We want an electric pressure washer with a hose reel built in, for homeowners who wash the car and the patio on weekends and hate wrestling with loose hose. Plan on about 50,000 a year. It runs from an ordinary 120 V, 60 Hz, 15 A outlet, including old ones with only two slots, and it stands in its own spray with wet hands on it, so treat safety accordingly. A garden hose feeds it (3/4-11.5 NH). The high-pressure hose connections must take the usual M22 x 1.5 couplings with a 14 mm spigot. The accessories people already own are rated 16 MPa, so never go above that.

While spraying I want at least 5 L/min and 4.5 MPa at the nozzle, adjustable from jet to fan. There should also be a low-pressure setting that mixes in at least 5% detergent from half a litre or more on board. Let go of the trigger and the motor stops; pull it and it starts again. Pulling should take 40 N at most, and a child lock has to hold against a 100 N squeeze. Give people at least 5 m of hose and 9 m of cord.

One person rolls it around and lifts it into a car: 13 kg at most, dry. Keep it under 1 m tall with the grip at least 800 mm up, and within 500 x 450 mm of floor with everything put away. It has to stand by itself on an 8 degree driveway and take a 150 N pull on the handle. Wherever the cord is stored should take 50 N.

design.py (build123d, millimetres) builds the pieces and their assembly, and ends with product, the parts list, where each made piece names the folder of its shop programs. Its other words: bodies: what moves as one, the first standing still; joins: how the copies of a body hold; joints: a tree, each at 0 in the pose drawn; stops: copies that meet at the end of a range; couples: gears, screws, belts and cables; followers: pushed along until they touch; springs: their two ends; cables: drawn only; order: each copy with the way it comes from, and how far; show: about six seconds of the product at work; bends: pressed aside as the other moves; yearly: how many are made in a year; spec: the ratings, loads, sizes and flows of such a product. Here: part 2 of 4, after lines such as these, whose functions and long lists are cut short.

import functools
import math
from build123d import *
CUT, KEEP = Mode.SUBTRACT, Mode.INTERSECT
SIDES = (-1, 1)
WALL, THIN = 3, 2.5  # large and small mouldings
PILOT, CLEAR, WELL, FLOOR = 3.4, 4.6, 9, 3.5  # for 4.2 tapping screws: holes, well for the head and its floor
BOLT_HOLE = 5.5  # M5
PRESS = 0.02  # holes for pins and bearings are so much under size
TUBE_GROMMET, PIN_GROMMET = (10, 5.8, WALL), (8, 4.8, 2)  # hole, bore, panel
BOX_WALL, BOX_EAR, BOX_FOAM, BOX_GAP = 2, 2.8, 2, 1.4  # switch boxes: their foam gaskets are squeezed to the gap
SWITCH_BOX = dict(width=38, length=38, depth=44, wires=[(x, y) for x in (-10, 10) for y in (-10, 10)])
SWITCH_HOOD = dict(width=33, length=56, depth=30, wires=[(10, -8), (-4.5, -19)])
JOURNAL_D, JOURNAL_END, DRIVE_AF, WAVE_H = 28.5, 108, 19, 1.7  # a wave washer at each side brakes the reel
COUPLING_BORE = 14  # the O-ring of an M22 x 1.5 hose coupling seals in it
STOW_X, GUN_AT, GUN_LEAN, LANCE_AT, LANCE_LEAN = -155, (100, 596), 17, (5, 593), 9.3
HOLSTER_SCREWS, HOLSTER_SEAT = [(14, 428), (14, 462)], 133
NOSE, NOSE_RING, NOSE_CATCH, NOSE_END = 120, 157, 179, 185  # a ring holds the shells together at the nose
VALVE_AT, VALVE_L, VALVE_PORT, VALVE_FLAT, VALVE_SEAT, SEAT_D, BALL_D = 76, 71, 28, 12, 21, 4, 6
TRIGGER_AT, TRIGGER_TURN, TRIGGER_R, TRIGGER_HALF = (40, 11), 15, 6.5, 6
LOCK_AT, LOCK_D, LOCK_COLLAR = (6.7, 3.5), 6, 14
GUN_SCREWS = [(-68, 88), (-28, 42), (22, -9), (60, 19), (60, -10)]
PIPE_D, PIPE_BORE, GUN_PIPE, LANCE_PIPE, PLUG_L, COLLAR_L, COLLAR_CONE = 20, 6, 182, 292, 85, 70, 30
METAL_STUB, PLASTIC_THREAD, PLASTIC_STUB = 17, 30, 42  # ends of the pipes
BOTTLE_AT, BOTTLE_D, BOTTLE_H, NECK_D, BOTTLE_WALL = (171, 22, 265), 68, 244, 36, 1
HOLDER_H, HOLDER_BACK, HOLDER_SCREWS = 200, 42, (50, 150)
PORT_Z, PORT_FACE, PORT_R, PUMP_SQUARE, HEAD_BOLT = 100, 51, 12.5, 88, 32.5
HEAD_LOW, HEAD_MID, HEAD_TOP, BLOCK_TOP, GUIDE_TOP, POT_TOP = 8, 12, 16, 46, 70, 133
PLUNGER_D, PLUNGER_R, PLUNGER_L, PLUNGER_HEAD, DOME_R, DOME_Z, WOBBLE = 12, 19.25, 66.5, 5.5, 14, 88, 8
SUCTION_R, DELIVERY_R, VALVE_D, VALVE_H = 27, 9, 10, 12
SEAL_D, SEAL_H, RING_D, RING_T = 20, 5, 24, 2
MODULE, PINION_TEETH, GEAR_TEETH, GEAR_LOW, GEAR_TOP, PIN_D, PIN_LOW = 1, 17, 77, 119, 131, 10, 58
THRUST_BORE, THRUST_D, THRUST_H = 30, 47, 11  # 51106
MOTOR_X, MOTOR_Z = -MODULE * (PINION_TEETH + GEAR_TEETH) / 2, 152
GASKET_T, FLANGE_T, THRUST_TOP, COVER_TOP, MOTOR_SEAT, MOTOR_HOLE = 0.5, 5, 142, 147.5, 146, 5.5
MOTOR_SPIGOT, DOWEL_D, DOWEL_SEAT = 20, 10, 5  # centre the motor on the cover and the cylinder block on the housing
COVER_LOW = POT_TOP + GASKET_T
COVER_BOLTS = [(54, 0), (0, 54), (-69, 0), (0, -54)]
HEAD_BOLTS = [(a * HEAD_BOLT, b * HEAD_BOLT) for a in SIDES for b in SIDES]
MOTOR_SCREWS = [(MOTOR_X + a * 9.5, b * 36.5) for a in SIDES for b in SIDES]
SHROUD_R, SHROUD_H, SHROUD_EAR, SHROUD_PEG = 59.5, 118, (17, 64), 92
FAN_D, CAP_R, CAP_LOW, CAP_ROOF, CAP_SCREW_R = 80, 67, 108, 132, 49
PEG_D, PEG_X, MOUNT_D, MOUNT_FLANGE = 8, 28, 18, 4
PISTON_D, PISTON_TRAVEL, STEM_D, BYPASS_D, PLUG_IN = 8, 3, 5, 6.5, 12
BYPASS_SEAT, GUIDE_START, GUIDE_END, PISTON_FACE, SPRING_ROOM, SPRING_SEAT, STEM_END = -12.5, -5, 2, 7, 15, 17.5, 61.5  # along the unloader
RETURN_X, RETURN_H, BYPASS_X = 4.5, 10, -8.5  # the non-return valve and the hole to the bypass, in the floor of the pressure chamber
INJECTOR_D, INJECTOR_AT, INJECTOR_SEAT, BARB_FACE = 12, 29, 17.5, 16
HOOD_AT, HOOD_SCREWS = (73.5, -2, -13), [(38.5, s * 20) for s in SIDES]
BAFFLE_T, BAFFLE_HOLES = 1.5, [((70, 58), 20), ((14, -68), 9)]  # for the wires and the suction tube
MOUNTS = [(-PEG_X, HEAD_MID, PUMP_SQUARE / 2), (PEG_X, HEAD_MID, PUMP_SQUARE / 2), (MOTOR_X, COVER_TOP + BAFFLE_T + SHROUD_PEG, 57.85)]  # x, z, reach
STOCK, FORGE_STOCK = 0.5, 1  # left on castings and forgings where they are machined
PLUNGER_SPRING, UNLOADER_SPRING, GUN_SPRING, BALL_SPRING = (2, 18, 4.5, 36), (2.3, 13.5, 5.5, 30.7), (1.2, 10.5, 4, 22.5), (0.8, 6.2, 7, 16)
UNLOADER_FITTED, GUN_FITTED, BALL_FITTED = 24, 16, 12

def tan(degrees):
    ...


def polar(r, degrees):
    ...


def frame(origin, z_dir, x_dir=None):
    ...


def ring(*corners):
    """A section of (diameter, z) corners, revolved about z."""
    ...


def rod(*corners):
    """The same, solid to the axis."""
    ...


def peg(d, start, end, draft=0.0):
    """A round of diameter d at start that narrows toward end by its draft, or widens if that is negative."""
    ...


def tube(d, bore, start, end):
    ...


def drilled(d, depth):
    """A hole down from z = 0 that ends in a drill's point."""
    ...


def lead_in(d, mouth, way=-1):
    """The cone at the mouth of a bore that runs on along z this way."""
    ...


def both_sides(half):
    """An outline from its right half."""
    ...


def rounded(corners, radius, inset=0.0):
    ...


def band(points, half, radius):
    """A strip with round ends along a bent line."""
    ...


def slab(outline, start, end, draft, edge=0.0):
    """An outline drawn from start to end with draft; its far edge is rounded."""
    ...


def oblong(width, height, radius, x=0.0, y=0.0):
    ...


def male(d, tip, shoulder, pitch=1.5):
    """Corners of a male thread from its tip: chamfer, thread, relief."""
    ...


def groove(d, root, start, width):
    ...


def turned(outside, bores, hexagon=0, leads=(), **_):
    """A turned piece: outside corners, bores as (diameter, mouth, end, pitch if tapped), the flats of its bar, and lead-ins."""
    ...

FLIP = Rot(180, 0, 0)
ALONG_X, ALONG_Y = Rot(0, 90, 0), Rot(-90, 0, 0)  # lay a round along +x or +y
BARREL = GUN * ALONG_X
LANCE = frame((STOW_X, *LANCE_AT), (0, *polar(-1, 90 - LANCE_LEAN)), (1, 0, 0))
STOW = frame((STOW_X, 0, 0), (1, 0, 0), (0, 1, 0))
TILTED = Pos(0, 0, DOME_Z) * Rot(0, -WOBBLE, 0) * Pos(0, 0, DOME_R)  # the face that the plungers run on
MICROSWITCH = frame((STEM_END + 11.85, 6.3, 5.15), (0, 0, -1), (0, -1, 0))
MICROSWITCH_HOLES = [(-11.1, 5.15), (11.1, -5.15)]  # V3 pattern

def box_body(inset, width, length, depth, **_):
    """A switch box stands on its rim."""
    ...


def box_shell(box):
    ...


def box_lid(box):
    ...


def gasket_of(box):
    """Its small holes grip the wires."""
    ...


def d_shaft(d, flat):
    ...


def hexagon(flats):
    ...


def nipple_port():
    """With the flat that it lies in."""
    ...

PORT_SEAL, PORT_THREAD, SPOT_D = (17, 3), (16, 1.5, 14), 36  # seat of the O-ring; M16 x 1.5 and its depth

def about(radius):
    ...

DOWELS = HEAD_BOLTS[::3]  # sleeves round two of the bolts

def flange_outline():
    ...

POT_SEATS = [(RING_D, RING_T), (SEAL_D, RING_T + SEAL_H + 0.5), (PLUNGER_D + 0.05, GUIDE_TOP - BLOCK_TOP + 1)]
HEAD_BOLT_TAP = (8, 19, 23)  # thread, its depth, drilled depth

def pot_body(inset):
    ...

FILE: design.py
def housing_casting():
    low = BLOCK_TOP - STOCK
    with BuildPart() as room:
        add(pot_body(3.5))
        with Locations(*about(PLUNGER_R)):
            add(rod((28, low), (27, BLOCK_TOP + 11), (20.6, BLOCK_TOP + 11), (19.6, GUIDE_TOP)), mode=CUT)
        add(peg(27, low, GUIDE_TOP, 2), mode=CUT)
        for x, y in HEAD_BOLTS:
            add(slab(oblong(26, 26, 8.5, x * 1.14, y * 1.14), low, GUIDE_TOP + 3, 2), mode=CUT)
    with BuildPart() as housing:
        add([pot_body(0), slab(flange_outline(), POT_TOP + STOCK, POT_TOP - FLANGE_T, 3)])
        add(room.part, mode=CUT)
        with Locations(*about(PLUNGER_R)):
            add(rod((19.2, low), (18.4, BLOCK_TOP + 7), (11.4, BLOCK_TOP + 7), (10.6, GUIDE_TOP)), mode=CUT)
            add(slab(oblong(9, 3.4, 1.2, 11.5), low, BLOCK_TOP + 2.8, 3), mode=CUT)  # drain between the oil and water seals
        add([peg(9.2, GUIDE_TOP, PIN_LOW + STOCK, 2), peg(9.5, low, PIN_LOW - 4, 3)], mode=CUT)
        with Locations(*HEAD_BOLTS):
            add(peg(6.6, low, BLOCK_TOP + 23, 1), mode=CUT)
    return housing.part

def make_pump_housing():
    with BuildPart() as housing:
        add(housing_casting())
        add(peg(300, BLOCK_TOP, POT_TOP), mode=KEEP)
        with Locations(*about(PLUNGER_R)):
            add([peg(d, BLOCK_TOP, BLOCK_TOP + depth) for d, depth in POT_SEATS] + [lead_in(SEAL_D, BLOCK_TOP + RING_T, 1)], mode=CUT)
        with Locations(*DOWELS):
            add(peg(DOWEL_D - PRESS, BLOCK_TOP, BLOCK_TOP + DOWEL_SEAT), mode=CUT)
        add(peg(PIN_D - PRESS, PIN_LOW, GUIDE_TOP), mode=CUT)
        with Locations(*[Pos(x, y, BLOCK_TOP) * FLIP for x, y in HEAD_BOLTS]):
            add([peg(8, 0, -HEAD_BOLT_TAP[1]), drilled(6.8, HEAD_BOLT_TAP[2])], mode=CUT)
        with Locations(*COVER_BOLTS):
            add(peg(6.6, POT_TOP - FLANGE_T, POT_TOP), mode=CUT)
    return housing.part


def gasket_outline():
    with BuildSketch() as gasket:
        add(flange_outline())
        Circle(42, mode=CUT)
        with Locations((MOTOR_X, 0)):
            Circle(12, mode=CUT)
        fillet(gasket.vertices().filter_by(lambda v: MOTOR_X < v.X < 0 and 1 < abs(v.Y) < 15), 2)
        with Locations(*COVER_BOLTS):
            Circle(3.3, mode=CUT)
    return gasket.face()


def make_gasket():
    return slab(gasket_outline(), 0, GASKET_T, 0)


SHROUD_SCREWS = [(MOTOR_X + SHROUD_EAR[0], s * SHROUD_EAR[1]) for s in SIDES]
COVER_SEATS = [((0, 0), THRUST_D + 2, 4.5), ((0, 0), THRUST_D - PRESS, THRUST_TOP - COVER_LOW), ((0, 0), PIN_D + 0.02, 20), ((MOTOR_X, 0), 22, 7),
               ((MOTOR_X, 0), MOTOR_SPIGOT, MOTOR_Z - COVER_LOW)]  # place, diameter, depth


def cover_casting():
    low = COVER_LOW - STOCK
    with BuildPart() as cover:
        add([slab(flange_outline(), low, COVER_LOW + 4.5, 3), peg(58, low, COVER_TOP, 2), peg(17.5, COVER_TOP - 1, 157, 2)])
        for x, y in COVER_BOLTS[:2]:  # ribs carry the thrust out to the bolts
            add(slab(oblong(max(2 * x, 4.5), max(2 * y, 4.5), 1.5, 0, 0) if y else oblong(x, 4.5, 1.5, x / 2), low, COVER_TOP - 2, 2))
        with Locations(*COVER_BOLTS):
            add(peg(13.5, low, COVER_TOP, 2))
            add(peg(4.5, low, COVER_TOP - 2, 2), mode=CUT)
        with Locations(*SHROUD_SCREWS):
            add(peg(12, low, COVER_TOP, 2))
            add(peg(3.8, low, COVER_TOP - 4, 2), mode=CUT)
        with Locations(*MOTOR_SCREWS):
            add(peg(16.5, low, MOTOR_Z, 2))
            add(peg(10.6, low, MOTOR_SEAT, 2.5), mode=CUT)
        with Locations((MOTOR_X, 0)):
            add(peg(28, low, MOTOR_Z - 0.5, 2))
            add(rod((21.2, low), (20.4, COVER_LOW + 6.5), (19.2, COVER_LOW + 6.5), (18.4, MOTOR_Z)), mode=CUT)
        add(rod((46.2, low), (45.4, THRUST_TOP - STOCK), (9.2, THRUST_TOP - STOCK), (8.2, 153)), mode=CUT)
    return cover.part


def make_gear_cover():
    with BuildPart() as cover:
        add(cover_casting())
        split(bisect_by=Plane.XY.offset(COVER_LOW))
        for at, d, depth in COVER_SEATS:
            with Locations(at):
                add(peg(d, COVER_LOW, COVER_LOW + depth), mode=CUT)
        add(Pos(MOTOR_X, 0) * lead_in(22, COVER_LOW, 1), mode=CUT)
        for places, d in ((COVER_BOLTS, 6), (MOTOR_SCREWS, MOTOR_HOLE), (SHROUD_SCREWS, 5)):
            with Locations(*places):
                add(peg(d, COVER_LOW, MOTOR_Z), mode=CUT)
    return cover.part


def gear_outline(teeth, turn=0.0):
    """Involute teeth of 20 degrees, with 0.25 of backlash in the pair."""
    pitch = MODULE * teeth / 2
    base, root, tip = pitch * math.cos(math.radians(20)), pitch - 1.25 * MODULE, pitch + MODULE
    involute = lambda r: math.degrees(math.tan(a := math.acos(min(base / r, 1))) - a)
    half = lambda r: math.degrees((math.pi * MODULE / 2 - 0.125) / (2 * pitch)) + involute(pitch) - involute(r)
    radii, edges = (max(base, root), pitch, tip), []
    for k in range(teeth):
        at = turn + 360 * k / teeth
        for s in SIDES:
            edges.append(Edge.make_three_point_arc(*[polar(r, at + s * half(r)) for r in radii]))
            if base > root:
                edges.append(Edge.make_line(polar(root, at + s * half(root)), polar(base, at + s * half(base))))
        edges.append(Edge.make_line(polar(tip, at - half(tip)), polar(tip, at + half(tip))))
        edges.append(Edge.make_three_point_arc(polar(root, at + half(root)), polar(root - 0.15, at + 180 / teeth), polar(root, at + 360 / teeth - half(root))))
    face = Face(Wire(edges))
    return face if face.normal_at().Z > 0 else -face


PINION_L, PINION_SEAT = GEAR_TOP - GEAR_LOW + 2, MOTOR_Z - GEAR_TOP - 1
WOBBLE_SEAT = TILTED * Pos(0, 0, THRUST_H)
WEDGE_D, SPIGOT_L, GEAR_BORE = 48, 3, 14 - PRESS  # the bore is the seat of two needle bearings HK1010
HUB_D, PINION_BORE, GEAR_HOLE, DRIVE_PLAY = 38, 9.98, 37.95, 0.16  # both gears' bores are ground after hardening and pressed on; a key and a flat drive them
PINION_ROUND, SHAFT_END = 10, 8  # length of the pinion's ground bore; the motor shaft's flatted end
BALANCE_D, BALANCE_HOLES = 10, [polar(29, 180 + 24 * k) for k in range(-2, 3)]  # in the gear, over the thick side of the wobble plate


def gear_hub(d=HUB_D, play=0.0):
    with BuildSketch() as hub:
        Circle(d / 2)
        with Locations((-HUB_D / 2, 0)):
            RectangleRounded(4 + 2 * play, 6 + play, 0.8)
    return hub.face()


def motor_shaft(play=0.0):
    return d_shaft(SHAFT_END + play, 3 + play / 2)


def make_pinion(bore=PINION_BORE):
    with BuildPart() as pinion:
        with BuildSketch():
            add(gear_outline(PINION_TEETH, 90))
            add(motor_shaft(DRIVE_PLAY), mode=CUT)
        extrude(amount=PINION_L)
        add(peg(bore, 0, PINION_ROUND), mode=CUT)
    return pinion.part


def make_gear(bore=GEAR_HOLE):
    with BuildPart() as gear:
        with BuildSketch():
            add(gear_outline(GEAR_TEETH))
            add(gear_hub(bore, DRIVE_PLAY), mode=CUT)
            with Locations(*BALANCE_HOLES):
                Circle(BALANCE_D / 2, mode=CUT)
        extrude(amount=GEAR_TOP - GEAR_LOW - 0.04)
    return gear.part


def make_wobble_plate():
    with BuildPart() as plate:
        with Locations((WOBBLE_SEAT.position.X, 0)):
            add(peg(WEDGE_D, GEAR_LOW, DOME_Z))
        split(bisect_by=Plane(WOBBLE_SEAT))
        with Locations(WOBBLE_SEAT, Pos(0, 0, GEAR_TOP + SPIGOT_L)):
            add(peg(THRUST_BORE + 0.01, 0, -SPIGOT_L))
        add(slab(gear_hub(), GEAR_LOW, GEAR_TOP, 0))
        add(peg(GEAR_BORE, DOME_Z, THRUST_TOP), mode=CUT)
    return plate.part


def make_plunger(stock=0.0):
    """z = 0 is the centre of its domed head."""
    neck, d = DOME_R - PLUNGER_HEAD, PLUNGER_D + 2 * stock
    with BuildPart() as plunger:
        add(rod((d - 1.2, DOME_R - PLUNGER_L), (d, DOME_R - PLUNGER_L + 1.6), (d, neck), (18, neck), (18, DOME_R + 1)))
        add(Solid.make_sphere(DOME_R, angle1=0).fuse(peg(2 * DOME_R, 0, -PLUNGER_L)), mode=KEEP)
    return plunger.part


def plunger_lift(k):
    return polar(PLUNGER_R, 120 * k)[0] * tan(WOBBLE)


def plunger_spring_length(k):
    return DOME_Z + DOME_R - PLUNGER_HEAD + plunger_lift(k) - GUIDE_TOP


def spring(sizes, fitted):
    return tube(sizes[1], sizes[1] - 2 * sizes[0], 0, fitted)


def make_plunger_spring():
    return spring(PLUNGER_SPRING, plunger_spring_length(1))


def make_raised_plunger_spring():
    """The same spring, under the plunger that stands at the top of its stroke."""
    return spring(PLUNGER_SPRING, plunger_spring_length(0))


def make_unloader_spring():
    return spring(UNLOADER_SPRING, UNLOADER_FITTED)


def make_backing_ring():
    return tube(RING_D - 0.2, PLUNGER_D + 0.3, 0, RING_T)


# Fittings of the head; z = 0 is the face of their port
STUD, STUD_THREAD = male(16, -PLUG_IN, 0), (16, 1.5, -PLUG_IN, -3)  # set with thread locker
INLET_END, GARDEN = 71, (26.99, 2.209)
INLET = dict(outside=[*STUD, (21, 0), (22, 0.5), (22, 45), (28, 48), (32.3, 49), (32.3, 53), (28, 54), *male(GARDEN[0], INLET_END, 54, GARDEN[1])[::-1]],  # garden hose thread 3/4-11.5 NH
             bores=[(18, INLET_END, 53), (10, -PLUG_IN, 54)], hexagon=28, threads=[STUD_THREAD, (*GARDEN, INLET_END, 58.4)])
OUTLET = dict(outside=[*STUD, (24, 0), (27.6, 1), (27.6, 27), (24, 28), (22, 28), (22, 62), *male(22, 78, 62)[::-1]],  # M22 x 1.5 with a 14 mm spigot
              bores=[(8, -PLUG_IN, 26), (COUPLING_BORE, 78, 66), (6, 78, 25)], leads=[(COUPLING_BORE, 78, -1)], reamed=COUPLING_BORE, hexagon=24, threads=[STUD_THREAD, (22, 1.5, 78, 65)])
# The injector's jet draws detergent into its throat while the nozzle is set low, and a stepped diffuser wins the pressure back; it is pressed into the head, behind the outlet
INJECTOR_END, JET_D, THROAT_D = -PLUG_IN - 0.2, 1.4, 2
INJECTOR = dict(outside=[(INJECTOR_D - 0.6, -38), (INJECTOR_D + 0.03, -37), *groove(INJECTOR_D + 0.03, 8, -INJECTOR_AT - 2, 4), (INJECTOR_D + 0.03, -INJECTOR_SEAT), (14, -INJECTOR_SEAT), (14, INJECTOR_END)],
                bores=[(JET_D, -38, -INJECTOR_AT - 1), (4, INJECTOR_END, -16), (2.8, INJECTOR_END, -19.5), (THROAT_D, INJECTOR_END, -INJECTOR_AT - 1.3)], leads=[(JET_D, -38, 1)])
# Unloader. The hose's pressure, behind the non-return valve, pulls the bypass valve off its seat at 13.8 MPa (244 N on the 17.7 mm2 between piston and seat).
# The head then empties to the inlet, so that the trapped pressure acts on 30.9 mm2 and throws the piston over; its tail opens the microswitch.
# The cap is the adjuster, 2.1 MPa a mm: it is set on the test stand and locked with thread locker
STEM_GROOVE, BYPASS_BACK = (3.1, 1.6), GUIDE_START - PISTON_TRAVEL
BYPASS_GROOVE, PISTON_GROOVE, SEAT_GROOVE = GUIDE_START + 1.4, (5.7, PISTON_FACE + 1.5, 2), (9.1, -36.2, 2.4)
BYPASS_VALVE = dict(outside=[(BYPASS_D - 2, BYPASS_SEAT - 1), (9.2, BYPASS_SEAT + 1.35), (9.2, BYPASS_BACK - 0.4), (8, BYPASS_BACK), (STEM_D, BYPASS_BACK), *groove(STEM_D, STEM_GROOVE[0], BYPASS_GROOVE, STEM_GROOVE[1]),
                             (STEM_D, PISTON_FACE), *male(3, PISTON_FACE + 6, PISTON_FACE, 0.5)[::-1]], bores=[], hexagon=8, threads=[(3, 0.5, PISTON_FACE + 6, PISTON_FACE + 1.3)])
PISTON = dict(outside=[(PISTON_D - 1, PISTON_FACE), (PISTON_D - 0.05, PISTON_FACE + 0.6), *groove(PISTON_D - 0.05, *PISTON_GROOVE), (PISTON_D - 0.05, SPRING_SEAT - 2), (13, SPRING_SEAT - 2), (13, SPRING_SEAT),
                       (8, SPRING_SEAT), (8, 34), (STEM_D, 37), (STEM_D, STEM_END - 0.5), (STEM_D - 1, STEM_END)], bores=[(2.5, PISTON_FACE, PISTON_FACE + 8), (3, PISTON_FACE, PISTON_FACE + 7, 0.5)])
CAP_SEAT, SEAT_TIP = SPRING_SEAT + UNLOADER_FITTED - PORT_FACE, -PORT_FACE - BYPASS_SEAT
UNLOADER_CAP = dict(outside=[*male(16, CAP_SEAT, -0.5), (17, -0.5), (19.5, 0), (19.5, 2), (17, 2.5)], bores=[(6, CAP_SEAT, 2.5)], hexagon=17, threads=[(16, 1.5, CAP_SEAT, -3.5)])
BYPASS_PLUG = dict(outside=[(11, SEAT_TIP), (12, SEAT_TIP + 1), *groove(12, *SEAT_GROOVE), (12, -PLUG_IN), *STUD, (19, 0), (21.8, 1), (21.8, 5), (19, 6)],
                   bores=[(BYPASS_D, SEAT_TIP, SUCTION_R - PORT_FACE + 3)], reamed=BYPASS_D, hexagon=19, threads=[STUD_THREAD])
BYPASS_HOLE, INJECTOR_HOLE = Pos(0, 0, SUCTION_R - PORT_FACE) * ALONG_Y, Pos(0, 0, -INJECTOR_AT) * ALONG_Y


def make_inlet():
    return turned(**INLET)


def make_outlet():
    return turned(**OUTLET)


def make_injector():
    with BuildPart() as injector:
        add(turned(**INJECTOR))
        with Locations(INJECTOR_HOLE):
            Cylinder(0.9, 20, mode=CUT)
    return injector.part


def make_unloader_cap():
    return turned(**UNLOADER_CAP)


def make_unloader_piston():
    return turned(**PISTON)


def make_bypass_valve():
    return turned(**BYPASS_VALVE)


def make_bypass_seat():
    with BuildPart() as seat:
        add(turned(**BYPASS_PLUG))
        with Locations(BYPASS_HOLE):
            Cylinder(2, 20, mode=CUT)
    return seat.part


HOOD = Pos(*HOOD_AT)

HOOD_WALL = HOOD_AT[0] - SWITCH_HOOD["width"] / 2 - HOOD_AT[2] * tan(1)

def make_switch_hood():
    """Hangs under the head on two arms; what weeps from the unloader drips off between them."""
    low = HOOD_AT[2]
    with BuildPart() as room:
        add(HOOD * box_body(BOX_WALL, **SWITCH_HOOD))
        with Locations(*[MICROSWITCH * Pos(*at) for at in MICROSWITCH_HOLES]):
            add(peg(6.5, 0, -12, -1), mode=CUT)
    with BuildPart() as hood:
        add(HOOD * box_shell(SWITCH_HOOD))
        with Locations(*HOOD_SCREWS):
            add([peg(12.6, low, HEAD_LOW, 1), slab(oblong(15.5, 3, 0.5, 12.25), low, HEAD_LOW, 1)])
            add([peg(8.7, low, HEAD_LOW - WALL, 0.5), peg(4.3, 0, HEAD_LOW)], mode=CUT)
        add([room.part, ALONG_X * peg(PIN_GROMMET[0], HOOD_WALL - 1, HOOD_WALL + 3)], mode=CUT)
        with Locations(*[MICROSWITCH * Pos(*at) for at in MICROSWITCH_HOLES]):
            add(peg(2.4, 0, -9.5, 0.5), mode=CUT)
    return hood.part


def make_hood_lid():
    return box_lid(SWITCH_HOOD)


def make_hood_gasket():
    return slab(gasket_of(SWITCH_HOOD), 0, BOX_FOAM, 0)


CAP_SCREWS = [polar(CAP_SCREW_R, 120 * k) for k in range(3)]


def cup(radius, low, high, edge, inset):
    with BuildPart() as body:
        add(peg(2 * (radius - inset), low, high - inset, 1))
        fillet(body.edges().group_by(Axis.Z)[-1], edge - inset)
    return body.part


def shroud_body(inset):
    return cup(SHROUD_R, 0, SHROUD_H, 4, inset)


def make_motor_shroud():
    """The fan stands above its roof and draws the air up past the windings."""
    reach, (x, y) = MOUNTS[2][2], SHROUD_EAR
    with BuildPart() as shroud:
        add([shroud_body(0), slab(oblong(16, 2 * y + 14, 7, x), 0, WALL, 0)])
        with Locations(*[Pos(0, 0, SHROUD_PEG) * Rot(s * 90, 0, 0) for s in SIDES]):
            add(peg(PEG_D + 0.2, reach - 2, reach + 12, 0.5))
            add(peg(3.6, reach + 12, reach + 0.5, 0.5), mode=CUT)
        add([shroud_body(THIN), peg(FAN_D + 3, SHROUD_H - 5, SHROUD_H)], mode=CUT)
        with Locations(*CAP_SCREWS):
            add(peg(9, SHROUD_H - 1, CAP_ROOF, 1))
            add(peg(PILOT, CAP_ROOF, SHROUD_H, 0.5), mode=CUT)
        with Locations((x, y), (x, -y)):
            add(peg(BOLT_HOLE, 0, WALL), mode=CUT)
    return shroud.part


def cap_body(inset):
    return cup(CAP_R, CAP_LOW, CAP_ROOF + THIN, 12, inset)


def make_motor_cap():
    """Keeps drips off the fan; the air leaves under its rim."""
    with BuildPart() as cap:
        add(cap_body(0))
        add(cap_body(THIN), mode=CUT)
        with Locations(*CAP_SCREWS):
            add(peg(CLEAR, CAP_ROOF, CAP_ROOF + THIN), mode=CUT)
    return cap.part


def baffle_outline():
    """Parts the case: air comes in by the lower vents, passes the motor and leaves by the upper ones."""
    with BuildSketch() as baffle:
        Polygon(*both_sides([(120.5, -104.5), (123, 0), (120.5, 93.5)]), align=None)
        fillet(baffle.vertices().group_by(Axis.Y)[-1], 24)
        fillet(baffle.vertices().group_by(Axis.Y)[0], 8)
        for at, d in [((MOTOR_X, 0), 2 * SHROUD_R - 5), *BAFFLE_HOLES, *[(at, BOLT_HOLE) for at in SHROUD_SCREWS]]:
            with Locations(at):
                Circle(d / 2, mode=CUT)
    return baffle.face()


def make_air_baffle():
    return slab(baffle_outline(), 0, BAFFLE_T, 0)


def make_support_ring():
    with BuildPart() as mount:
        add(ring((PEG_D - 0.3, 0), (MOUNT_D + 5, 0), (MOUNT_D + 5, MOUNT_FLANGE), (MOUNT_D + 0.3, MOUNT_FLANGE), (MOUNT_D, 13), (MOUNT_D - 2, 14), (PEG_D - 0.3, 14)))
    return mount.part


# ---------------------------------------------------------------- gun and lance
TRIGGER_LINE = [(0, -TRIGGER_AT[1]), (0, 8), (-14, 32), (-48, 93)]
TRIGGER_TAIL, TAIL_HALF = [(0, -6), (-30, -4), (-30, 6), (0, 10)], 2  # the lock's collar slides over its corner
# Gun valve. The water enters behind the ball and presses it on its seat in the gland; the pin lifts it from the outlet side, and a hole beside it leads forward to the pipe
BALL_Z = VALVE_SEAT + math.sqrt(BALL_D**2 - SEAT_D**2) / 2
BALL_SPRING_Z = BALL_Z + math.sqrt(BALL_D**2 - (BALL_SPRING[1] - 2 * BALL_SPRING[0]) ** 2) / 2
STEM_START, PIN_GROOVE, PIN_TIP = TRIGGER_AT[0] + TRIGGER_R + 0.4 - VALVE_AT, -3, 2.6  # the released trigger stands clear of the pin
VALVE_PIN = [(4.2, STEM_START), (STEM_D, STEM_START + 0.8), *groove(STEM_D, STEM_GROOVE[0], PIN_GROOVE, STEM_GROOVE[1]), (STEM_D, 4), (PIN_TIP, 7), (PIN_TIP, BALL_Z - BALL_D / 2)]
GLAND_HEAD, GLAND_ROOM, GLAND_GROOVE, VALVE_HOLE = 5, 15, (6.7, 17.2, 2), (6.9, 2.8, 29)  # the hole: off the axis, diameter, length
GLAND_HOLE, VALVE_SIDE = Pos(0, 0, 11.5) * ALONG_Y, Pos(0, VALVE_FLAT, VALVE_PORT) * ALONG_Y
VALVE_BODY = dict(outside=[(28, 0), (30, 1), (30, 39), (23, 42), (23, VALVE_L - 1), (22, VALVE_L)], leads=[(18.7, 0, 1), (9.05, GLAND_ROOM, 1), (PORT_SEAL[0], VALVE_L, -1)],
                  bores=[(18.7, 0, 2), (17, 0, GLAND_ROOM), (18, 0, 9.5, 1), (9.05, 0, VALVE_SEAT + 1), (7, 0, BALL_SPRING_Z + BALL_FITTED),
                         (PORT_SEAL[0], VALVE_L, VALVE_L - PORT_SEAL[1]), (14.5, VALVE_L, 40), (16, VALVE_L, VALVE_L - METAL_STUB - 2.5, 1.5)])
GLAND = dict(outside=[(9, -GLAND_HEAD - 2.5), (9, -GLAND_HEAD), (22, -GLAND_HEAD), (25.3, -4), (25.3, -1), (22, 0), *male(18, 8, 0, 1)[::-1], (9, 8), *groove(9, *GLAND_GROOVE), (9, VALVE_SEAT - 0.6), (8.2, VALVE_SEAT)],
             bores=[(STEM_D + 0.05, -GLAND_HEAD - 2.5, 14), (SEAT_D, VALVE_SEAT, 13)], leads=[(STEM_D + 0.05, -GLAND_HEAD - 2.5, 1)], reamed=SEAT_D, hexagon=22, threads=[(18, 1, 8, 2)])
LOCK_REST, LOCK_GROOVE, LOCK_END = TAIL_HALF + 0.4, (4, -8.7, 2.2), 16.5
LOCK_TRAVEL = 2 * LOCK_REST
LOCK = [(LOCK_D - 1.6, -LOCK_END), (LOCK_D, 0.8 - LOCK_END), *groove(LOCK_D, *LOCK_GROOVE), *groove(LOCK_D, LOCK_COLLAR, LOCK_REST, THIN), (LOCK_D, LOCK_END + LOCK_TRAVEL - 0.8), (LOCK_D - 1.6, LOCK_END + LOCK_TRAVEL)]


def gun_barrel(inset):
    catch = [(21.7, NOSE_END - 1 - inset)] if inset else [*groove(26.7, 25.9, NOSE_CATCH - 3, 3.05), (26.7, NOSE_END - 3), (25.5, NOSE_END - 1)]
    return rod((24 - 2 * inset, 4 + inset), (40 - 2 * inset, 24 + inset / 2), (40 - 2 * inset, NOSE - inset), (35 - 2 * inset, NOSE - inset), (32.2 - 2 * inset, NOSE_RING - inset), (27 - 2 * inset, NOSE_RING - inset),
               *catch, (15, NOSE_END - inset))


def make_nose_ring():
    return ring((27.1, NOSE_RING), (32.2, NOSE_RING), (30, NOSE_END - 1), (29, NOSE_END), (26.9, NOSE_END), (26.75, NOSE_CATCH), (26, NOSE_CATCH), (26, NOSE_CATCH - 1), (26.72, NOSE_CATCH - 3))


@functools.cache
def gun_body(inset):
    """Half of the gun's outside, or of the room in it."""
    with BuildPart() as body:
        with Locations(ALONG_X):
            add(gun_barrel(inset))
        split(bisect_by=Plane.XY)
        add(slab(rounded([(-1, -17), (84, -17), (80, 32), (22, 32), (-66, 117), (-97, 90)], 12, inset), 0, 16 - inset, 3, 10 - inset))  # breech and grip
        add(slab(band([(-82, 97), (-78, 117), (-10, 141), (60, 130), (73, 22)], 9 - inset, (14, 90, 50)), 0, 10 - inset, 3, 6 - inset))  # guard
    return body.part


def trigger_outline(grow=0.0):
    return band(TRIGGER_LINE, TRIGGER_R + grow, 20)


def gun_openings():
    """For the trigger, which rests against the end of its slot, and for gland, pipe and hose nipple."""
    slot = [Pos(*TRIGGER_AT) * Rot(0, 0, turn) * slab(trigger_outline(0.15), 0, TRIGGER_HALF + 0.6, 1) for turn in range(0, TRIGGER_TURN + 4, 6)]
    along = [peg(9.2, VALVE_AT - GLAND_HEAD - 3, VALVE_AT), peg(PIPE_D + 0.1, VALVE_AT + VALVE_L - 1, NOSE_END + 1)]
    return [*slot, *[ALONG_X * hole for hole in along], Pos(VALVE_AT + VALVE_PORT, 0) * ALONG_Y * peg(28, 5, 30)]


def gun_shell(heads):
    blade = Edge.make_line(*TRIGGER_LINE[2:])
    behind = Pos(*TRIGGER_AT) * Rot(0, 0, TRIGGER_TURN) * frame(blade @ 0.5, (0, 0, 1), blade % 0.5)
    with BuildPart() as room:
        add(gun_body(THIN))
        with Locations(*GUN_SCREWS):
            add(peg(WELL + 3.5 if heads else 9, 0, 20, -1), mode=CUT)
        with Locations(LOCK_AT):  # the lock's guides are its stops
            add(peg(10.5, LOCK_REST + THIN * heads, 20, -1), mode=CUT)
        for x in (VALVE_AT - GLAND_HEAD - 1.2, VALVE_AT + VALVE_L + 1.2):  # ribs that hold the valve
            add(slab(oblong(2.6, 50, 0.5, x), 20, 0, 0.5), mode=CUT)
    with BuildPart() as shell:
        add(gun_body(0))
        add([room.part, *gun_openings()], mode=CUT)
        with Locations(TRIGGER_AT):
            add(ring((3, 0), (5.8, 0), (6, TRIGGER_HALF + 0.3), (8, TRIGGER_HALF + 0.3), (8.4, 15.7), (0, 15.7), (0, 13), (2.7, 13)))
        add(behind * slab(oblong(3, 21, 1, 0, TRIGGER_R + 10.4), 14, 0, 0.5) & gun_body(0))  # stops the pulled trigger
        with Locations(LOCK_AT):
            add(peg(LOCK_D + 0.2, 16, 0, -0.5), mode=CUT)
        with Locations(*GUN_SCREWS):
            add([peg(CLEAR, 0, 5), peg(WELL - 0.4, FLOOR, 22, -1)] if heads else peg(PILOT, 0, 13, 0.5), mode=CUT)
    return shell.part


def make_gun_shell_right():
    return gun_shell(heads=True)


def make_gun_shell_left():
    return gun_shell(heads=False).mirror(Plane.XY)


def make_trigger():
    with BuildPart() as trigger:
        add(slab(rounded(TRIGGER_TAIL, 1), 0, TAIL_HALF, 0))
        with Locations(Vector(LOCK_AT) - Vector(TRIGGER_AT)):
            add(peg(LOCK_COLLAR + 0.5, 0, TAIL_HALF), mode=CUT)
        add(slab(trigger_outline(), 0, TRIGGER_HALF, 1, 1))
        add(slab(trigger_outline(-THIN), TRIGGER_HALF, 1.5, 1), mode=CUT)
        add(peg(11, 0, TRIGGER_HALF, 1))
        mirror(about=Plane.XY)
        add(peg(6.3, -TRIGGER_HALF, TRIGGER_HALF), mode=CUT)
    return trigger.part


def make_trigger_lock():
    return turned(LOCK, [])


def make_valve_body():
    with BuildPart() as valve:
        add(turned(**VALVE_BODY))
        with Locations(VALVE_SIDE):
            add(nipple_port(), mode=CUT)
        with Locations(Pos(0, -VALVE_HOLE[0], GLAND_ROOM) * FLIP):
            add(drilled(*VALVE_HOLE[1:]), mode=CUT)
    return valve.part


def make_valve_gland():
    with BuildPart() as gland:
        add(turned(**GLAND))
        with Locations(GLAND_HOLE):
            Cylinder(1.75, 12, mode=CUT)
    return gland.part


def make_valve_pin():
    return turned(VALVE_PIN, [])


def make_ball_spring():
    return spring(BALL_SPRING, BALL_FITTED)


def make_gun_spring():
    return spring(GUN_SPRING, GUN_FITTED)


# The pipes' M16 ends are set with thread locker. In metal they seal at the shoulder; in nylon a spigot seals ahead of the thread, which stays dry
SPIGOT_BORE, SPIGOT_GROOVE = 13.2, (10.3, 2.1 - PLASTIC_STUB, 2.4)
METAL_END = (METAL_STUB, male(16, -METAL_STUB, 0))
PLASTIC_END = (PLASTIC_THREAD, [(12, -PLASTIC_STUB), (13.05, 1 - PLASTIC_STUB), *groove(13.05, *SPIGOT_GROOVE), (13.05, -PLASTIC_THREAD), *male(16, -PLASTIC_THREAD, 0)])


def pipe(length, first, last):
    ends = [*first[1], (PIPE_D, 0), (PIPE_D, length), *[(d, length - z) for d, z in last[1][::-1]]]
    return dict(outside=ends, bore=PIPE_BORE, bores=[(PIPE_BORE, ends[0][1], ends[-1][1])], threads=[(16, 1.5, -first[0], -3), (16, 1.5, length + last[0], length + 3)])


GUN_TUBE = pipe(GUN_PIPE, METAL_END, PLASTIC_END)
LANCE_TUBE = dict(pipe(LANCE_PIPE, PLASTIC_END, METAL_END), knurls=[(PIPE_D, 43, 55), (PIPE_D, LANCE_PIPE - 35, LANCE_PIPE - 47)])  # under the collars


def make_gun_pipe():
    return turned(**GUN_TUBE)


def make_lance_pipe():
    return turned(**LANCE_TUBE)


# Bayonet: the plug's lugs pass the socket's mouth and turn a quarter; a sprung washer, and then the water, press them into two notches
PIPE_TAP, PIPE_DRILL = PLASTIC_THREAD + 2.5, PLASTIC_THREAD + 5
PIPE_SOCKET = [(14.4, 0), (14.3, PIPE_DRILL), (SPIGOT_BORE, PIPE_DRILL + 1.5)]
LUG_AT, LUG_D, LUG_W, NOTCH = 24, 22, 8.2, 2.2
SOCKET_SEAT = PLASTIC_STUB + GUN_FITTED + 1
SOCKET_LUG, SOCKET_L = SOCKET_SEAT - 0.8 + LUG_AT, SOCKET_SEAT + 34.4
SOCKET_BORE = [(12, SOCKET_SEAT), (12.2, SOCKET_SEAT + 11.4), (17.3, SOCKET_SEAT + 15.4), (17.7, SOCKET_L)]


def socket_mouth():
    return slab(oblong(LUG_W + 1.6, LUG_D + 0.8, 3), SOCKET_L, SOCKET_LUG, 1)


def socket_window():
    with BuildPart() as window:
        with Locations(Pos(0, 0, SOCKET_LUG) * ALONG_X):
            add([slab(oblong(LUG_W + 1.2, LUG_D + 1.1, 1, NOTCH + 0.4), 16, 0, 1), peg(LUG_W - 0.2, 0, 16, -1)])
        mirror(about=Plane.YZ)
    return window.part


def make_gun_socket(tapped=True):
    with BuildPart() as socket:
        add(rod((23, 0), (24, 2), (24, PIPE_DRILL), (23, PIPE_DRILL + 2), (23, SOCKET_SEAT + 11), (30, SOCKET_SEAT + 16.4), (30, SOCKET_L - 3), (28, SOCKET_L)))
        add([rod(*PIPE_SOCKET, (SPIGOT_BORE - 0.1, SOCKET_SEAT), *SOCKET_BORE), socket_window(), socket_mouth()], mode=CUT)
        if tapped:
            add([peg(16, 0, PIPE_TAP), peg(14.5, 0, PIPE_DRILL)], mode=CUT)
    return socket.part


PLUG_GROOVE = (9, 4, 2.4)


def make_lance_plug(tapped=True):
    with BuildPart() as plug:
        add(rod((10, 0), (11.9, 1.5), *groove(11.9, *PLUG_GROOVE), (11.9, 15), (17, 20), (17, 38), (23, 43), (24, PLUG_L - 10), (24, PLUG_L)))
        with Locations(Pos(0, 0, LUG_AT) * ALONG_X):
            add(rod((LUG_W - 0.4, -LUG_D / 2), (LUG_W, 0), (LUG_W - 0.4, LUG_D / 2)) & ALONG_X * peg(LUG_D, -LUG_W, LUG_W))
            add([peg(3.6, s * LUG_D / 2, s * 8.8, 3) for s in SIDES], mode=CUT)
        add(rod((5.3, 0), (5, 18), (8.5, 22.5), (8.8, 39), (SPIGOT_BORE - 0.1, PLUG_L - PLASTIC_STUB - 0.5), *[(d, PLUG_L - z) for d, z in PIPE_SOCKET[::-1]]), mode=CUT)
        if tapped:
            with Locations((0, 0, PLUG_L)):
                add([peg(16, 0, -PIPE_TAP), peg(14.5, 0, -PIPE_DRILL)], mode=CUT)
    return plug.part


def make_lance_collar():
    with BuildPart() as collar:
        add(ring((PIPE_D + 0.01, 0), (24, 0), (34, COLLAR_CONE), (36, COLLAR_L), (30, COLLAR_L), (28, COLLAR_CONE), (PIPE_D + 1, 12), (PIPE_D + 0.01, 12), (PIPE_D - 0.1, 6)))
        with PolarLocations(19, 12):  # flutes
            add(peg(3.6, COLLAR_L - 8, COLLAR_CONE - 12, -2.5), mode=CUT)
    return collar.part


# Nozzle: a cone leads to the orifice, which is twice as long as wide and passes 6.1 L/min at 5.4 MPa. One turn of the rear sleeve backs the cap off the stem's cone, until two pins meet the end of the thread:
# water also leaves by the cross hole, and the pressure falls for detergent. A quarter turn of the front sleeve closes two blades on the jet and spreads it to a fan
NOZZLE_GROOVE, NOZZLE_BYPASS, NOZZLE_PIN, NOZZLE_END = (7.1, 51.6, 2.4), 59, 30, 123
CAP_MOUTH, CAP_FACE, FAN_LOW, FAN_GROOVE, FAN_PIN, FAN_CAM = 26, 72, 50.4, (19.4, 52, 2.4), (10.9, 59.5), 89
ORIFICE, NOZZLE_BORE = 1.25, (5.2, 0, 60.8)
NOZZLE_STEM = dict(outside=[(19.6, 0), (19.8, 0.2), (19.8, 25), (13.6, 25), (13.6, NOZZLE_PIN + 3), (16, NOZZLE_PIN + 3), (16, 42), (14, 43), (10, 43), *groove(10, *NOZZLE_GROOVE), (10, 56), (7, 56), (7, 62), (2, 64.5)],
                   bores=[(PORT_SEAL[0], 0, PORT_SEAL[1]), (14.5, 0, METAL_STUB + 5), (16, 0, METAL_STUB + 2.5, 1.5), NOZZLE_BORE, (ORIFICE, 64.5, 61)],
                   leads=[(PORT_SEAL[0], 0, 1)], pointed=NOZZLE_BORE[0], threads=[(16, 1.5, 43, NOZZLE_PIN + 3)])
NOZZLE_CAP = dict(outside=[(24, CAP_MOUTH), (25, CAP_MOUTH + 0.5), (25, 35), (22, 36.5), *groove(22, *FAN_GROOVE), *groove(22, 18.6, FAN_PIN[1] - 1.7, 3.4), (22, CAP_FACE - 1), (20, CAP_FACE)],
                  bores=[(16.5, CAP_MOUTH, 34), (14.5, CAP_MOUTH, 49), (16, CAP_MOUTH, 46.5, 1.5), (10.05, CAP_MOUTH, 63.5), (4, CAP_FACE, 63)], leads=[(10.05, 49, 1)], knurls=[(22, 49, 40)])
STOP_PINS = [Pos(0, 0, NOZZLE_PIN) * Rot(0, s * 90, 0) for s in SIDES]
BLADE_SCREWS, BLADE_TAP, BLADE_DRILL = [Pos(0, s * 7, CAP_FACE) for s in SIDES], 6.5, 7.3
BLADE_T, BLADE_R, BLADE_HALF, BLADE_W, BLADE_KNEE, BLADE_TIP, BLADE_LEAN = 0.3, 1.2, 5, 5, 18, 5.8, 35


def make_nozzle_stem():
    with BuildPart() as stem:
        add(turned(**NOZZLE_STEM))
        add(FLIP * drilled(*NOZZLE_BORE[::2]), mode=CUT)
        with Locations(Pos(0, 0, NOZZLE_BYPASS) * ALONG_X):
            Cylinder(1.25, 10, mode=CUT)
    return stem.part


def make_nozzle_cap():
    with BuildPart() as cap:
        add(turned(**NOZZLE_CAP))
        with Locations(STOP_PINS[0]):
            Cylinder((3 - PRESS) / 2, 30, mode=CUT)
        with Locations(*BLADE_SCREWS):
            add([peg(3, 0, -BLADE_TAP), drilled(2.5, BLADE_DRILL)], mode=CUT)
    return cap.part


def make_nozzle_sleeve():
    return ring((31.5, 25), (36.7, 25), (36.2, 50), (22, 50), (21.9, 44.5), (22, 39), (26, 39), (26.4, 47.5), (31, 47.5))


def blade_base():
    with BuildSketch() as base:
        RectangleRounded(7, 20, 3)
        Circle(2.1, mode=CUT)
        with Locations(*[(0, at.position.Y) for at in BLADE_SCREWS]):
            Circle(1.6, mode=CUT)
    return base.face()


def make_fan_blade():
    with BuildPart() as blade:
        with BuildSketch(Plane.XZ):
            with BuildLine():
                knee = Vector(BLADE_HALF, BLADE_T / 2 + BLADE_KNEE)
                FilletPolyline((3, BLADE_T / 2), (BLADE_HALF, BLADE_T / 2), knee, knee + polar(BLADE_TIP, 90 + BLADE_LEAN), radius=BLADE_R + BLADE_T / 2)
                offset(amount=BLADE_T / 2)
            make_face()
        extrude(amount=BLADE_W / 2, both=True)
        mirror(about=Plane.YZ)
        add(slab(blade_base(), 0, BLADE_T, 0))
    return blade.part


def make_fan_sleeve(pinned=True):
    low, end = FAN_LOW, NOZZLE_END
    with BuildPart() as sleeve:
        add(ring((31.4, low), (36.1, low), (34, end - 2), (32.5, end), (30.3, end), (29.4, 72.5), (26.1, 72.5), (25.7, FAN_CAM + 2), (0, FAN_CAM + 2), (0, FAN_CAM), (21.8, FAN_CAM), (22.5, low), (26.6, low), (27, 70), (31, 70)))
        for z, flare in ((FAN_CAM, 0), (FAN_CAM + 2, 0.6)):  # the cam
            with BuildSketch(Plane.XY.offset(z)):
                Ellipse(5.9 + flare, 4.8 + flare)
        loft(mode=CUT)
        with PolarLocations(21.2, 8):
            add(peg(8, 88, end + 1, -1.5), mode=CUT)
        if pinned:
            with Locations(Pos(FAN_PIN[0], 0, FAN_PIN[1]) * ALONG_Y):
                Cylinder(1.5, 40, mode=CUT)
    return sleeve.part


LANCE_SEAT = PLUG_L + 25
POCKETS = [(STOW.inverse() * LANCE, [(34, LANCE_SEAT), (24, LANCE_SEAT + COLLAR_CONE), (PIPE_D + 0.6, LANCE_SEAT + 34), (PIPE_D + 0.6, LANCE_SEAT + 70)]), (STOW.inverse() * BARREL, [(35.4, NOSE), (30.4, NOSE_END)])]

def lance_slit():
    place, corners = POCKETS[0]
    with BuildPart() as slit:
        with Locations(place * Pos(0, 0, LANCE_SEAT + 35) * Rot(0, -90, 0)):
            add(slab(oblong(90, PIPE_D + 1.8, 1), 30, 0, 1))
    return slit.part


def make_holster():
    seat = -STOW_X - HOLSTER_SEAT
    with BuildPart() as holster:
        with BuildSketch():
            Polygon((-12, 479), (62, 475), (46, 427), (-23, 420), align=None)
        extrude(amount=WALL / 2, both=True)
        for place, (*corners, (bore, end)) in POCKETS:
            add(place * rod(*[(d + 2 * WALL, z) for d, z in corners], (bore + 2 * WALL, end - 1), (bore - 3, end)))
        with Locations(*HOLSTER_SCREWS):
            add([peg(WELL + 6, 0, seat, 1), slab(oblong(54, 3, 1, 3), 0, 13, 1)])
            add([peg(CLEAR, 0, seat), peg(WELL, seat - WALL, -5, -1)], mode=CUT)
        add([lance_slit(), *[place * rod(*corners) for place, corners in POCKETS]], mode=CUT)
    return holster.part


# ---------------------------------------------------------------- detergent
def holder_body(inset):
    low = THIN if inset else 0
    with BuildPart() as body:
        add(peg(BOTTLE_D + 6.5 - 2 * inset, low, HOLDER_H, -0.5))
        if inset:  # a channel for the screw heads
            add(slab(oblong(20, 16, 2, 12 - HOLDER_BACK), HOLDER_H, low, 0.5))
        else:
            with BuildSketch():
                Polygon((-HOLDER_BACK, -10.5), (-25, -11), (-25, 11), (-HOLDER_BACK, 10.5), align=None)
            extrude(amount=HOLDER_H)
    return body.part


def holder_wall(z):
    return 2 + (HOLDER_H - z) * tan(0.5)


def make_bottle_holder():
    with BuildPart() as holder:
        add(holder_body(0))
        add(holder_body(THIN), mode=CUT)
        with BuildSketch(Plane.XZ):  # window
            add(rounded([(2, 38), (80, 30), (80, 172), (2, 164)], 16))
        extrude(amount=50, both=True, mode=CUT)
        with Locations(*[Pos(0, 0, z) * ALONG_X for z in HOLDER_SCREWS]):
            add(peg(CLEAR, -HOLDER_BACK, -36), mode=CUT)
    return holder.part


NECK_BEAD = BOTTLE_H - 7


def bottle_body(inset, top=BOTTLE_H):
    r, neck = BOTTLE_D / 2 - inset, NECK_D / 2 - inset
    with BuildPart() as body:
        with BuildSketch(Plane.XZ) as section:
            Polygon((0, 2 + inset), (r - 12, inset), (r, inset), (r, 206 - inset / 2), (neck, 218 - inset / 2), (neck, NECK_BEAD - 1), (neck + 0.6, NECK_BEAD - 1), (neck + 0.6, NECK_BEAD), (neck, NECK_BEAD + 3),
                    (neck, top), (0, top), align=None)
            fillet(section.vertices().filter_by(lambda v: v.X > r - 1), 8 - inset)
        revolve(axis=Axis.Z)
    return body.part


def make_bottle():
    with BuildPart() as bottle:
        add(bottle_body(0))
        add(bottle_body(BOTTLE_WALL), mode=CUT)
    return bottle.part


def make_bottle_cap():
    """z = 0 lies on the bottle's mouth; its bead snaps under the neck's."""
    bead = NECK_BEAD - BOTTLE_H
    with BuildPart() as cap:
        add(ring((6.6, 0), (NECK_D + 1.3, 0), (NECK_D + 1.5, bead - 1.1), (NECK_D + 0.2, bead - 1.1), (NECK_D + 0.2, bead - 2), (NECK_D + 1.8, -12), (NECK_D + 6, -12), (NECK_D + 5, -1), (NECK_D, 2),
                 (11, 2), (10.6, 6), (6.8, 6)))
    return cap.part


# ---------------------------------------------------------------- bought parts
def cross_recess(head, high):
    with BuildPart() as recess:
        Box(0.55 * head, 0.14 * head, high)
        Box(0.14 * head, 0.55 * head, high)
    return recess.part


def pan_screw(d, length, head, high, point):
    with BuildPart() as screw:
        add(rod((d - 2 * point, -length), (d, 2 * point - length), (d, 0), (head, 0), (head, 0.55 * high), (0.65 * head, high)))
        add(Pos(0, 0, high) * cross_recess(head, high), mode=CUT)
    return screw.part


def tapping_screw(length, d=4.2):
    return pan_screw(d, length, 1.9 * d, 0.83 * d, 0.4 * d)


def countersunk_screw():
    with BuildPart() as screw:
        add(rod((0.8, -13), (4, -10), (4, -2), (8, 0)))
        add(cross_recess(8, 3), mode=CUT)
    return screw.part


def m5_screw(length):
    return pan_screw(5, length, 9.5, 3.7, 0.3)


def socket_screw(d, length, head, key):
    with BuildPart() as screw:
        add(rod((d - 1.2, -length), (d, 0.6 - length), (d, 0), (head, 0), (head, 0.9 * d), (0.89 * head, d)))
        add(slab(hexagon(key), 0.45 * d, d, 0), mode=CUT)
    return screw.part


def nut(d, flats, high):
    return turned([(flats, 0), (1.15 * flats, 0.5), (1.15 * flats, high - 0.5), (flats, high)], [(d, 0, high)], flats)


def lock_nut():
    return nut(5, 8, 4.7) + ring((5, 4.7), (7.5, 4.7), (6.4, 6.2), (5, 6.2))


def dome_nut():
    return nut(5, 8, 4) + rod((7.6, 4), (7.6, 6.2), (6.6, 8.1), (3.8, 9.5), (0.4, 10)) - peg(5, 0, 6)


def dowel(length, d=3):
    return rod((d - 0.6, 0), (d, 0.3), (d, length - 0.3), (d - 0.6, length))


def make_wave_washer():
    wave = (WAVE_H - 0.4) / 2
    rims = [Edge.make_spline([(*polar(d / 2, a), wave + polar(wave, 3 * a)[0]) for a in range(0, 360, 10)], periodic=True) for d in (29, 34.6)]
    return Solid.extrude(Face.make_surface_from_curves(*rims), (0, 0, 0.4))


NEEDLE_BEARING_BORE = 10  # shaft diameter, inside the needles
NEEDLE_BEARING_OD = 14  # outside diameter, once pressed in
NEEDLE_BEARING_L = 10  # width
NEEDLE_BEARING_NEEDLE = 1.5  # needle diameter
NEEDLE_BEARING_N = 18  # needles
NEEDLE_BEARING_WALL = 0.5  # cup wall


def make_needle_bearing_cup():
    with BuildPart() as cup:
        Cylinder(NEEDLE_BEARING_OD / 2, NEEDLE_BEARING_L)
        fillet(cup.edges().filter_by(GeomType.CIRCLE), 0.8 * NEEDLE_BEARING_WALL)  # drawn and rolled over
        Cylinder(NEEDLE_BEARING_OD / 2 - NEEDLE_BEARING_WALL, NEEDLE_BEARING_L - 2 * NEEDLE_BEARING_WALL, mode=Mode.SUBTRACT)
        Cylinder(NEEDLE_BEARING_BORE / 2 + 0.2 * NEEDLE_BEARING_NEEDLE, NEEDLE_BEARING_L, mode=Mode.SUBTRACT)  # the lips keep the cage in
    return Pos(0, 0, NEEDLE_BEARING_L / 2) * cup.part


def make_needle_bearing_needles():
    middle, room = (NEEDLE_BEARING_BORE + NEEDLE_BEARING_NEEDLE) / 2, NEEDLE_BEARING_L - 2 * NEEDLE_BEARING_WALL
    with BuildPart() as needles:
        Cylinder(middle + 0.25 * NEEDLE_BEARING_NEEDLE, room - 0.2)  # the cage
        Cylinder(middle - 0.2 * NEEDLE_BEARING_NEEDLE, room, mode=Mode.SUBTRACT)
        with PolarLocations(middle, NEEDLE_BEARING_N):
            Cylinder(NEEDLE_BEARING_NEEDLE / 2 - 0.01, room - 0.4 * NEEDLE_BEARING_NEEDLE - 0.6)
    return Pos(0, 0, NEEDLE_BEARING_L / 2) * needles.part


def o_ring(bore, cord):
    return Solid.make_torus((bore + cord) / 2, cord / 2)


def in_groove(root, start, width):
    return Pos(0, 0, start + width / 2)


def lip_seal(bore, d, high):
    """Its lips open toward +z."""
    mid = (bore + d) / 2
    return ring((bore + 0.3, 0), (d - 0.3, 0), (d + 0.5, 0.82 * high), (d - 1, high), (mid + 1.6, high), (mid, 0.55 * high), (mid - 1.6, high), (bore + 1, high), (bore - 0.5, 0.82 * high))


def make_check_valve():
    """Passes toward +z; poppet and spring are inside."""
    return ring((5, 0), (VALVE_D + 0.08, 0), (VALVE_D + 0.08, VALVE_H), (5.5, VALVE_H), (7.6, VALVE_H - 2), (7.6, 3), (5, 2))


def make_return_valve():
    """The same inside; it stands on two feet, between which the water enters."""
    with BuildPart() as valve:
        add(ring((5, 0), (VALVE_D + 0.08, 0), (VALVE_D + 0.08, RETURN_H), (5.5, RETURN_H), (7.6, RETURN_H - 2), (7.6, 5), (5, 4)))
        Box(12, 4, 6, mode=CUT)
    return valve.part


def grommet(hole, bore, panel):
    """The panel lies under z = 0."""
    return ring((bore, 1.8), (hole + 4, 1.8), (hole + 5, 0), (hole, 0), (hole, -panel), (hole + 5, -panel), (hole + 4, -panel - 1.8), (bore, -panel - 1.8))


def thrust_washer(bore, d):
    with BuildPart() as washer:
        add(tube(d, bore, 0, 3.75))
        add(Pos(0, 0, THRUST_H / 2 + 0.1) * o_ring((THRUST_BORE + THRUST_D) / 2 - 6.6, 6.6), mode=CUT)
    return washer.part


def make_thrust_washer():
    return thrust_washer(THRUST_BORE + 2, THRUST_D)


def make_thrust_race():
    """The shaft washer with cage and balls."""
    circle = (THRUST_BORE + THRUST_D) / 2
    with BuildPart() as race:
        add([tube(THRUST_D - 0.2, THRUST_BORE, THRUST_H - 3.75, THRUST_H), tube(circle + 7.4, circle - 7.4, 4.4, 6.6)])
        with Locations((0, 0, THRUST_H / 2)):
            with PolarLocations(circle / 2, 17):
                Sphere(3.175)
    return race.part


def make_motor_stator():
    with BuildPart() as stator:
        with BuildSketch(Plane.XY.offset(-28)):
            Circle(47.5)
            Rectangle(82, 95, mode=KEEP)
        extrude(amount=-35)
        with BuildSketch(Plane.XY.offset(-9)):  # field coils
            Circle(40)
            Rectangle(95, 30, mode=CUT)
        extrude(amount=-73)
        add(peg(56, 0, -100), mode=CUT)
        with BuildSketch(Plane.XZ):  # bridges
            with Locations((0, -53)):
                Rectangle(82, 106)
                Rectangle(64, 96, mode=CUT)
        extrude(amount=14, both=True)
        add([peg(MOTOR_SPIGOT - 0.03, 4, 0), peg(28, 0, -8), peg(28, -104, -112)])
        with Locations((0, 30.5, -96), (0, -30.5, -96)):  # brush holders
            Box(11, 27, 19)
        with Locations((0, 0, -103.5)):
            Box(16, 85, 5)
        with GridLocations(73, 19, 2, 2):
            add(peg(5, 0, -10), mode=CUT)
        add(peg(10.1, 4, -112), mode=CUT)
    return stator.part


def make_motor_rotor():
    with BuildPart() as rotor:
        add(rod((9.4, PINION_SEAT + PINION_ROUND), (10, PINION_SEAT + PINION_ROUND - 1), (10, -16), (44, -16), (44, -28), (51, -28), (51, -63), (44, -63), (44, -75), (10, -75), (10, -84), (32, -84), (32, -100), (10, -100), (10, -114), (20, -114), (20, -124), (FAN_D, -124), (FAN_D, -125.5)))
        add(slab(motor_shaft(), PINION_SEAT, PINION_SEAT + PINION_L + 2.5, 0))
        add(tube(11, 7, PINION_SEAT + PINION_L, PINION_SEAT + PINION_L + 0.95), mode=CUT)
        with Locations((0, 0, -119.75)):
            with PolarLocations(23, 9):  # fan, open toward the windings
                Box(33.9, 1.5, 9.5)
    return rotor.part


def make_pinion_clip():
    with BuildPart() as clip:
        add(tube(14, 7, 0, 0.9))
        add(slab(oblong(12, 6, 1, 6), 0, 0.9, 0), mode=CUT)
    return clip.part


MICROSWITCH_TABS = {"common": (9, -11, 5.15), "closed": (21, 4.5, 5.15)}


def make_microswitch():
    with BuildPart() as body:
        add(slab(oblong(27.8, 15.9, 1), 0, 10.3, 0))
        with Locations(*MICROSWITCH_HOLES):
            add(peg(3.1, 0, 10.3), mode=CUT)
        with Locations(Pos(6.3, 0, 5.15) * ALONG_Y):
            add(peg(3.3, 2, 8), mode=CUT)
        with Locations((1, -9.4, 5.15)):
            Box(0.8, 4, 6.3)
        with Locations((17.4, 4.5, 5.15), (17.4, -1.5, 5.15), (5.1, -11, 5.15)):
            Box(9, 0.8, 6.3)
    return body.part


def make_microswitch_button():
    return Pos(6.3, 0, 5.15) * ALONG_Y * rod((3.2, 4.75), (3.2, 10.2), (2, 10.75))


SWITCH_TABS = [(x, y, -32) for x, y in SWITCH_BOX["wires"]]
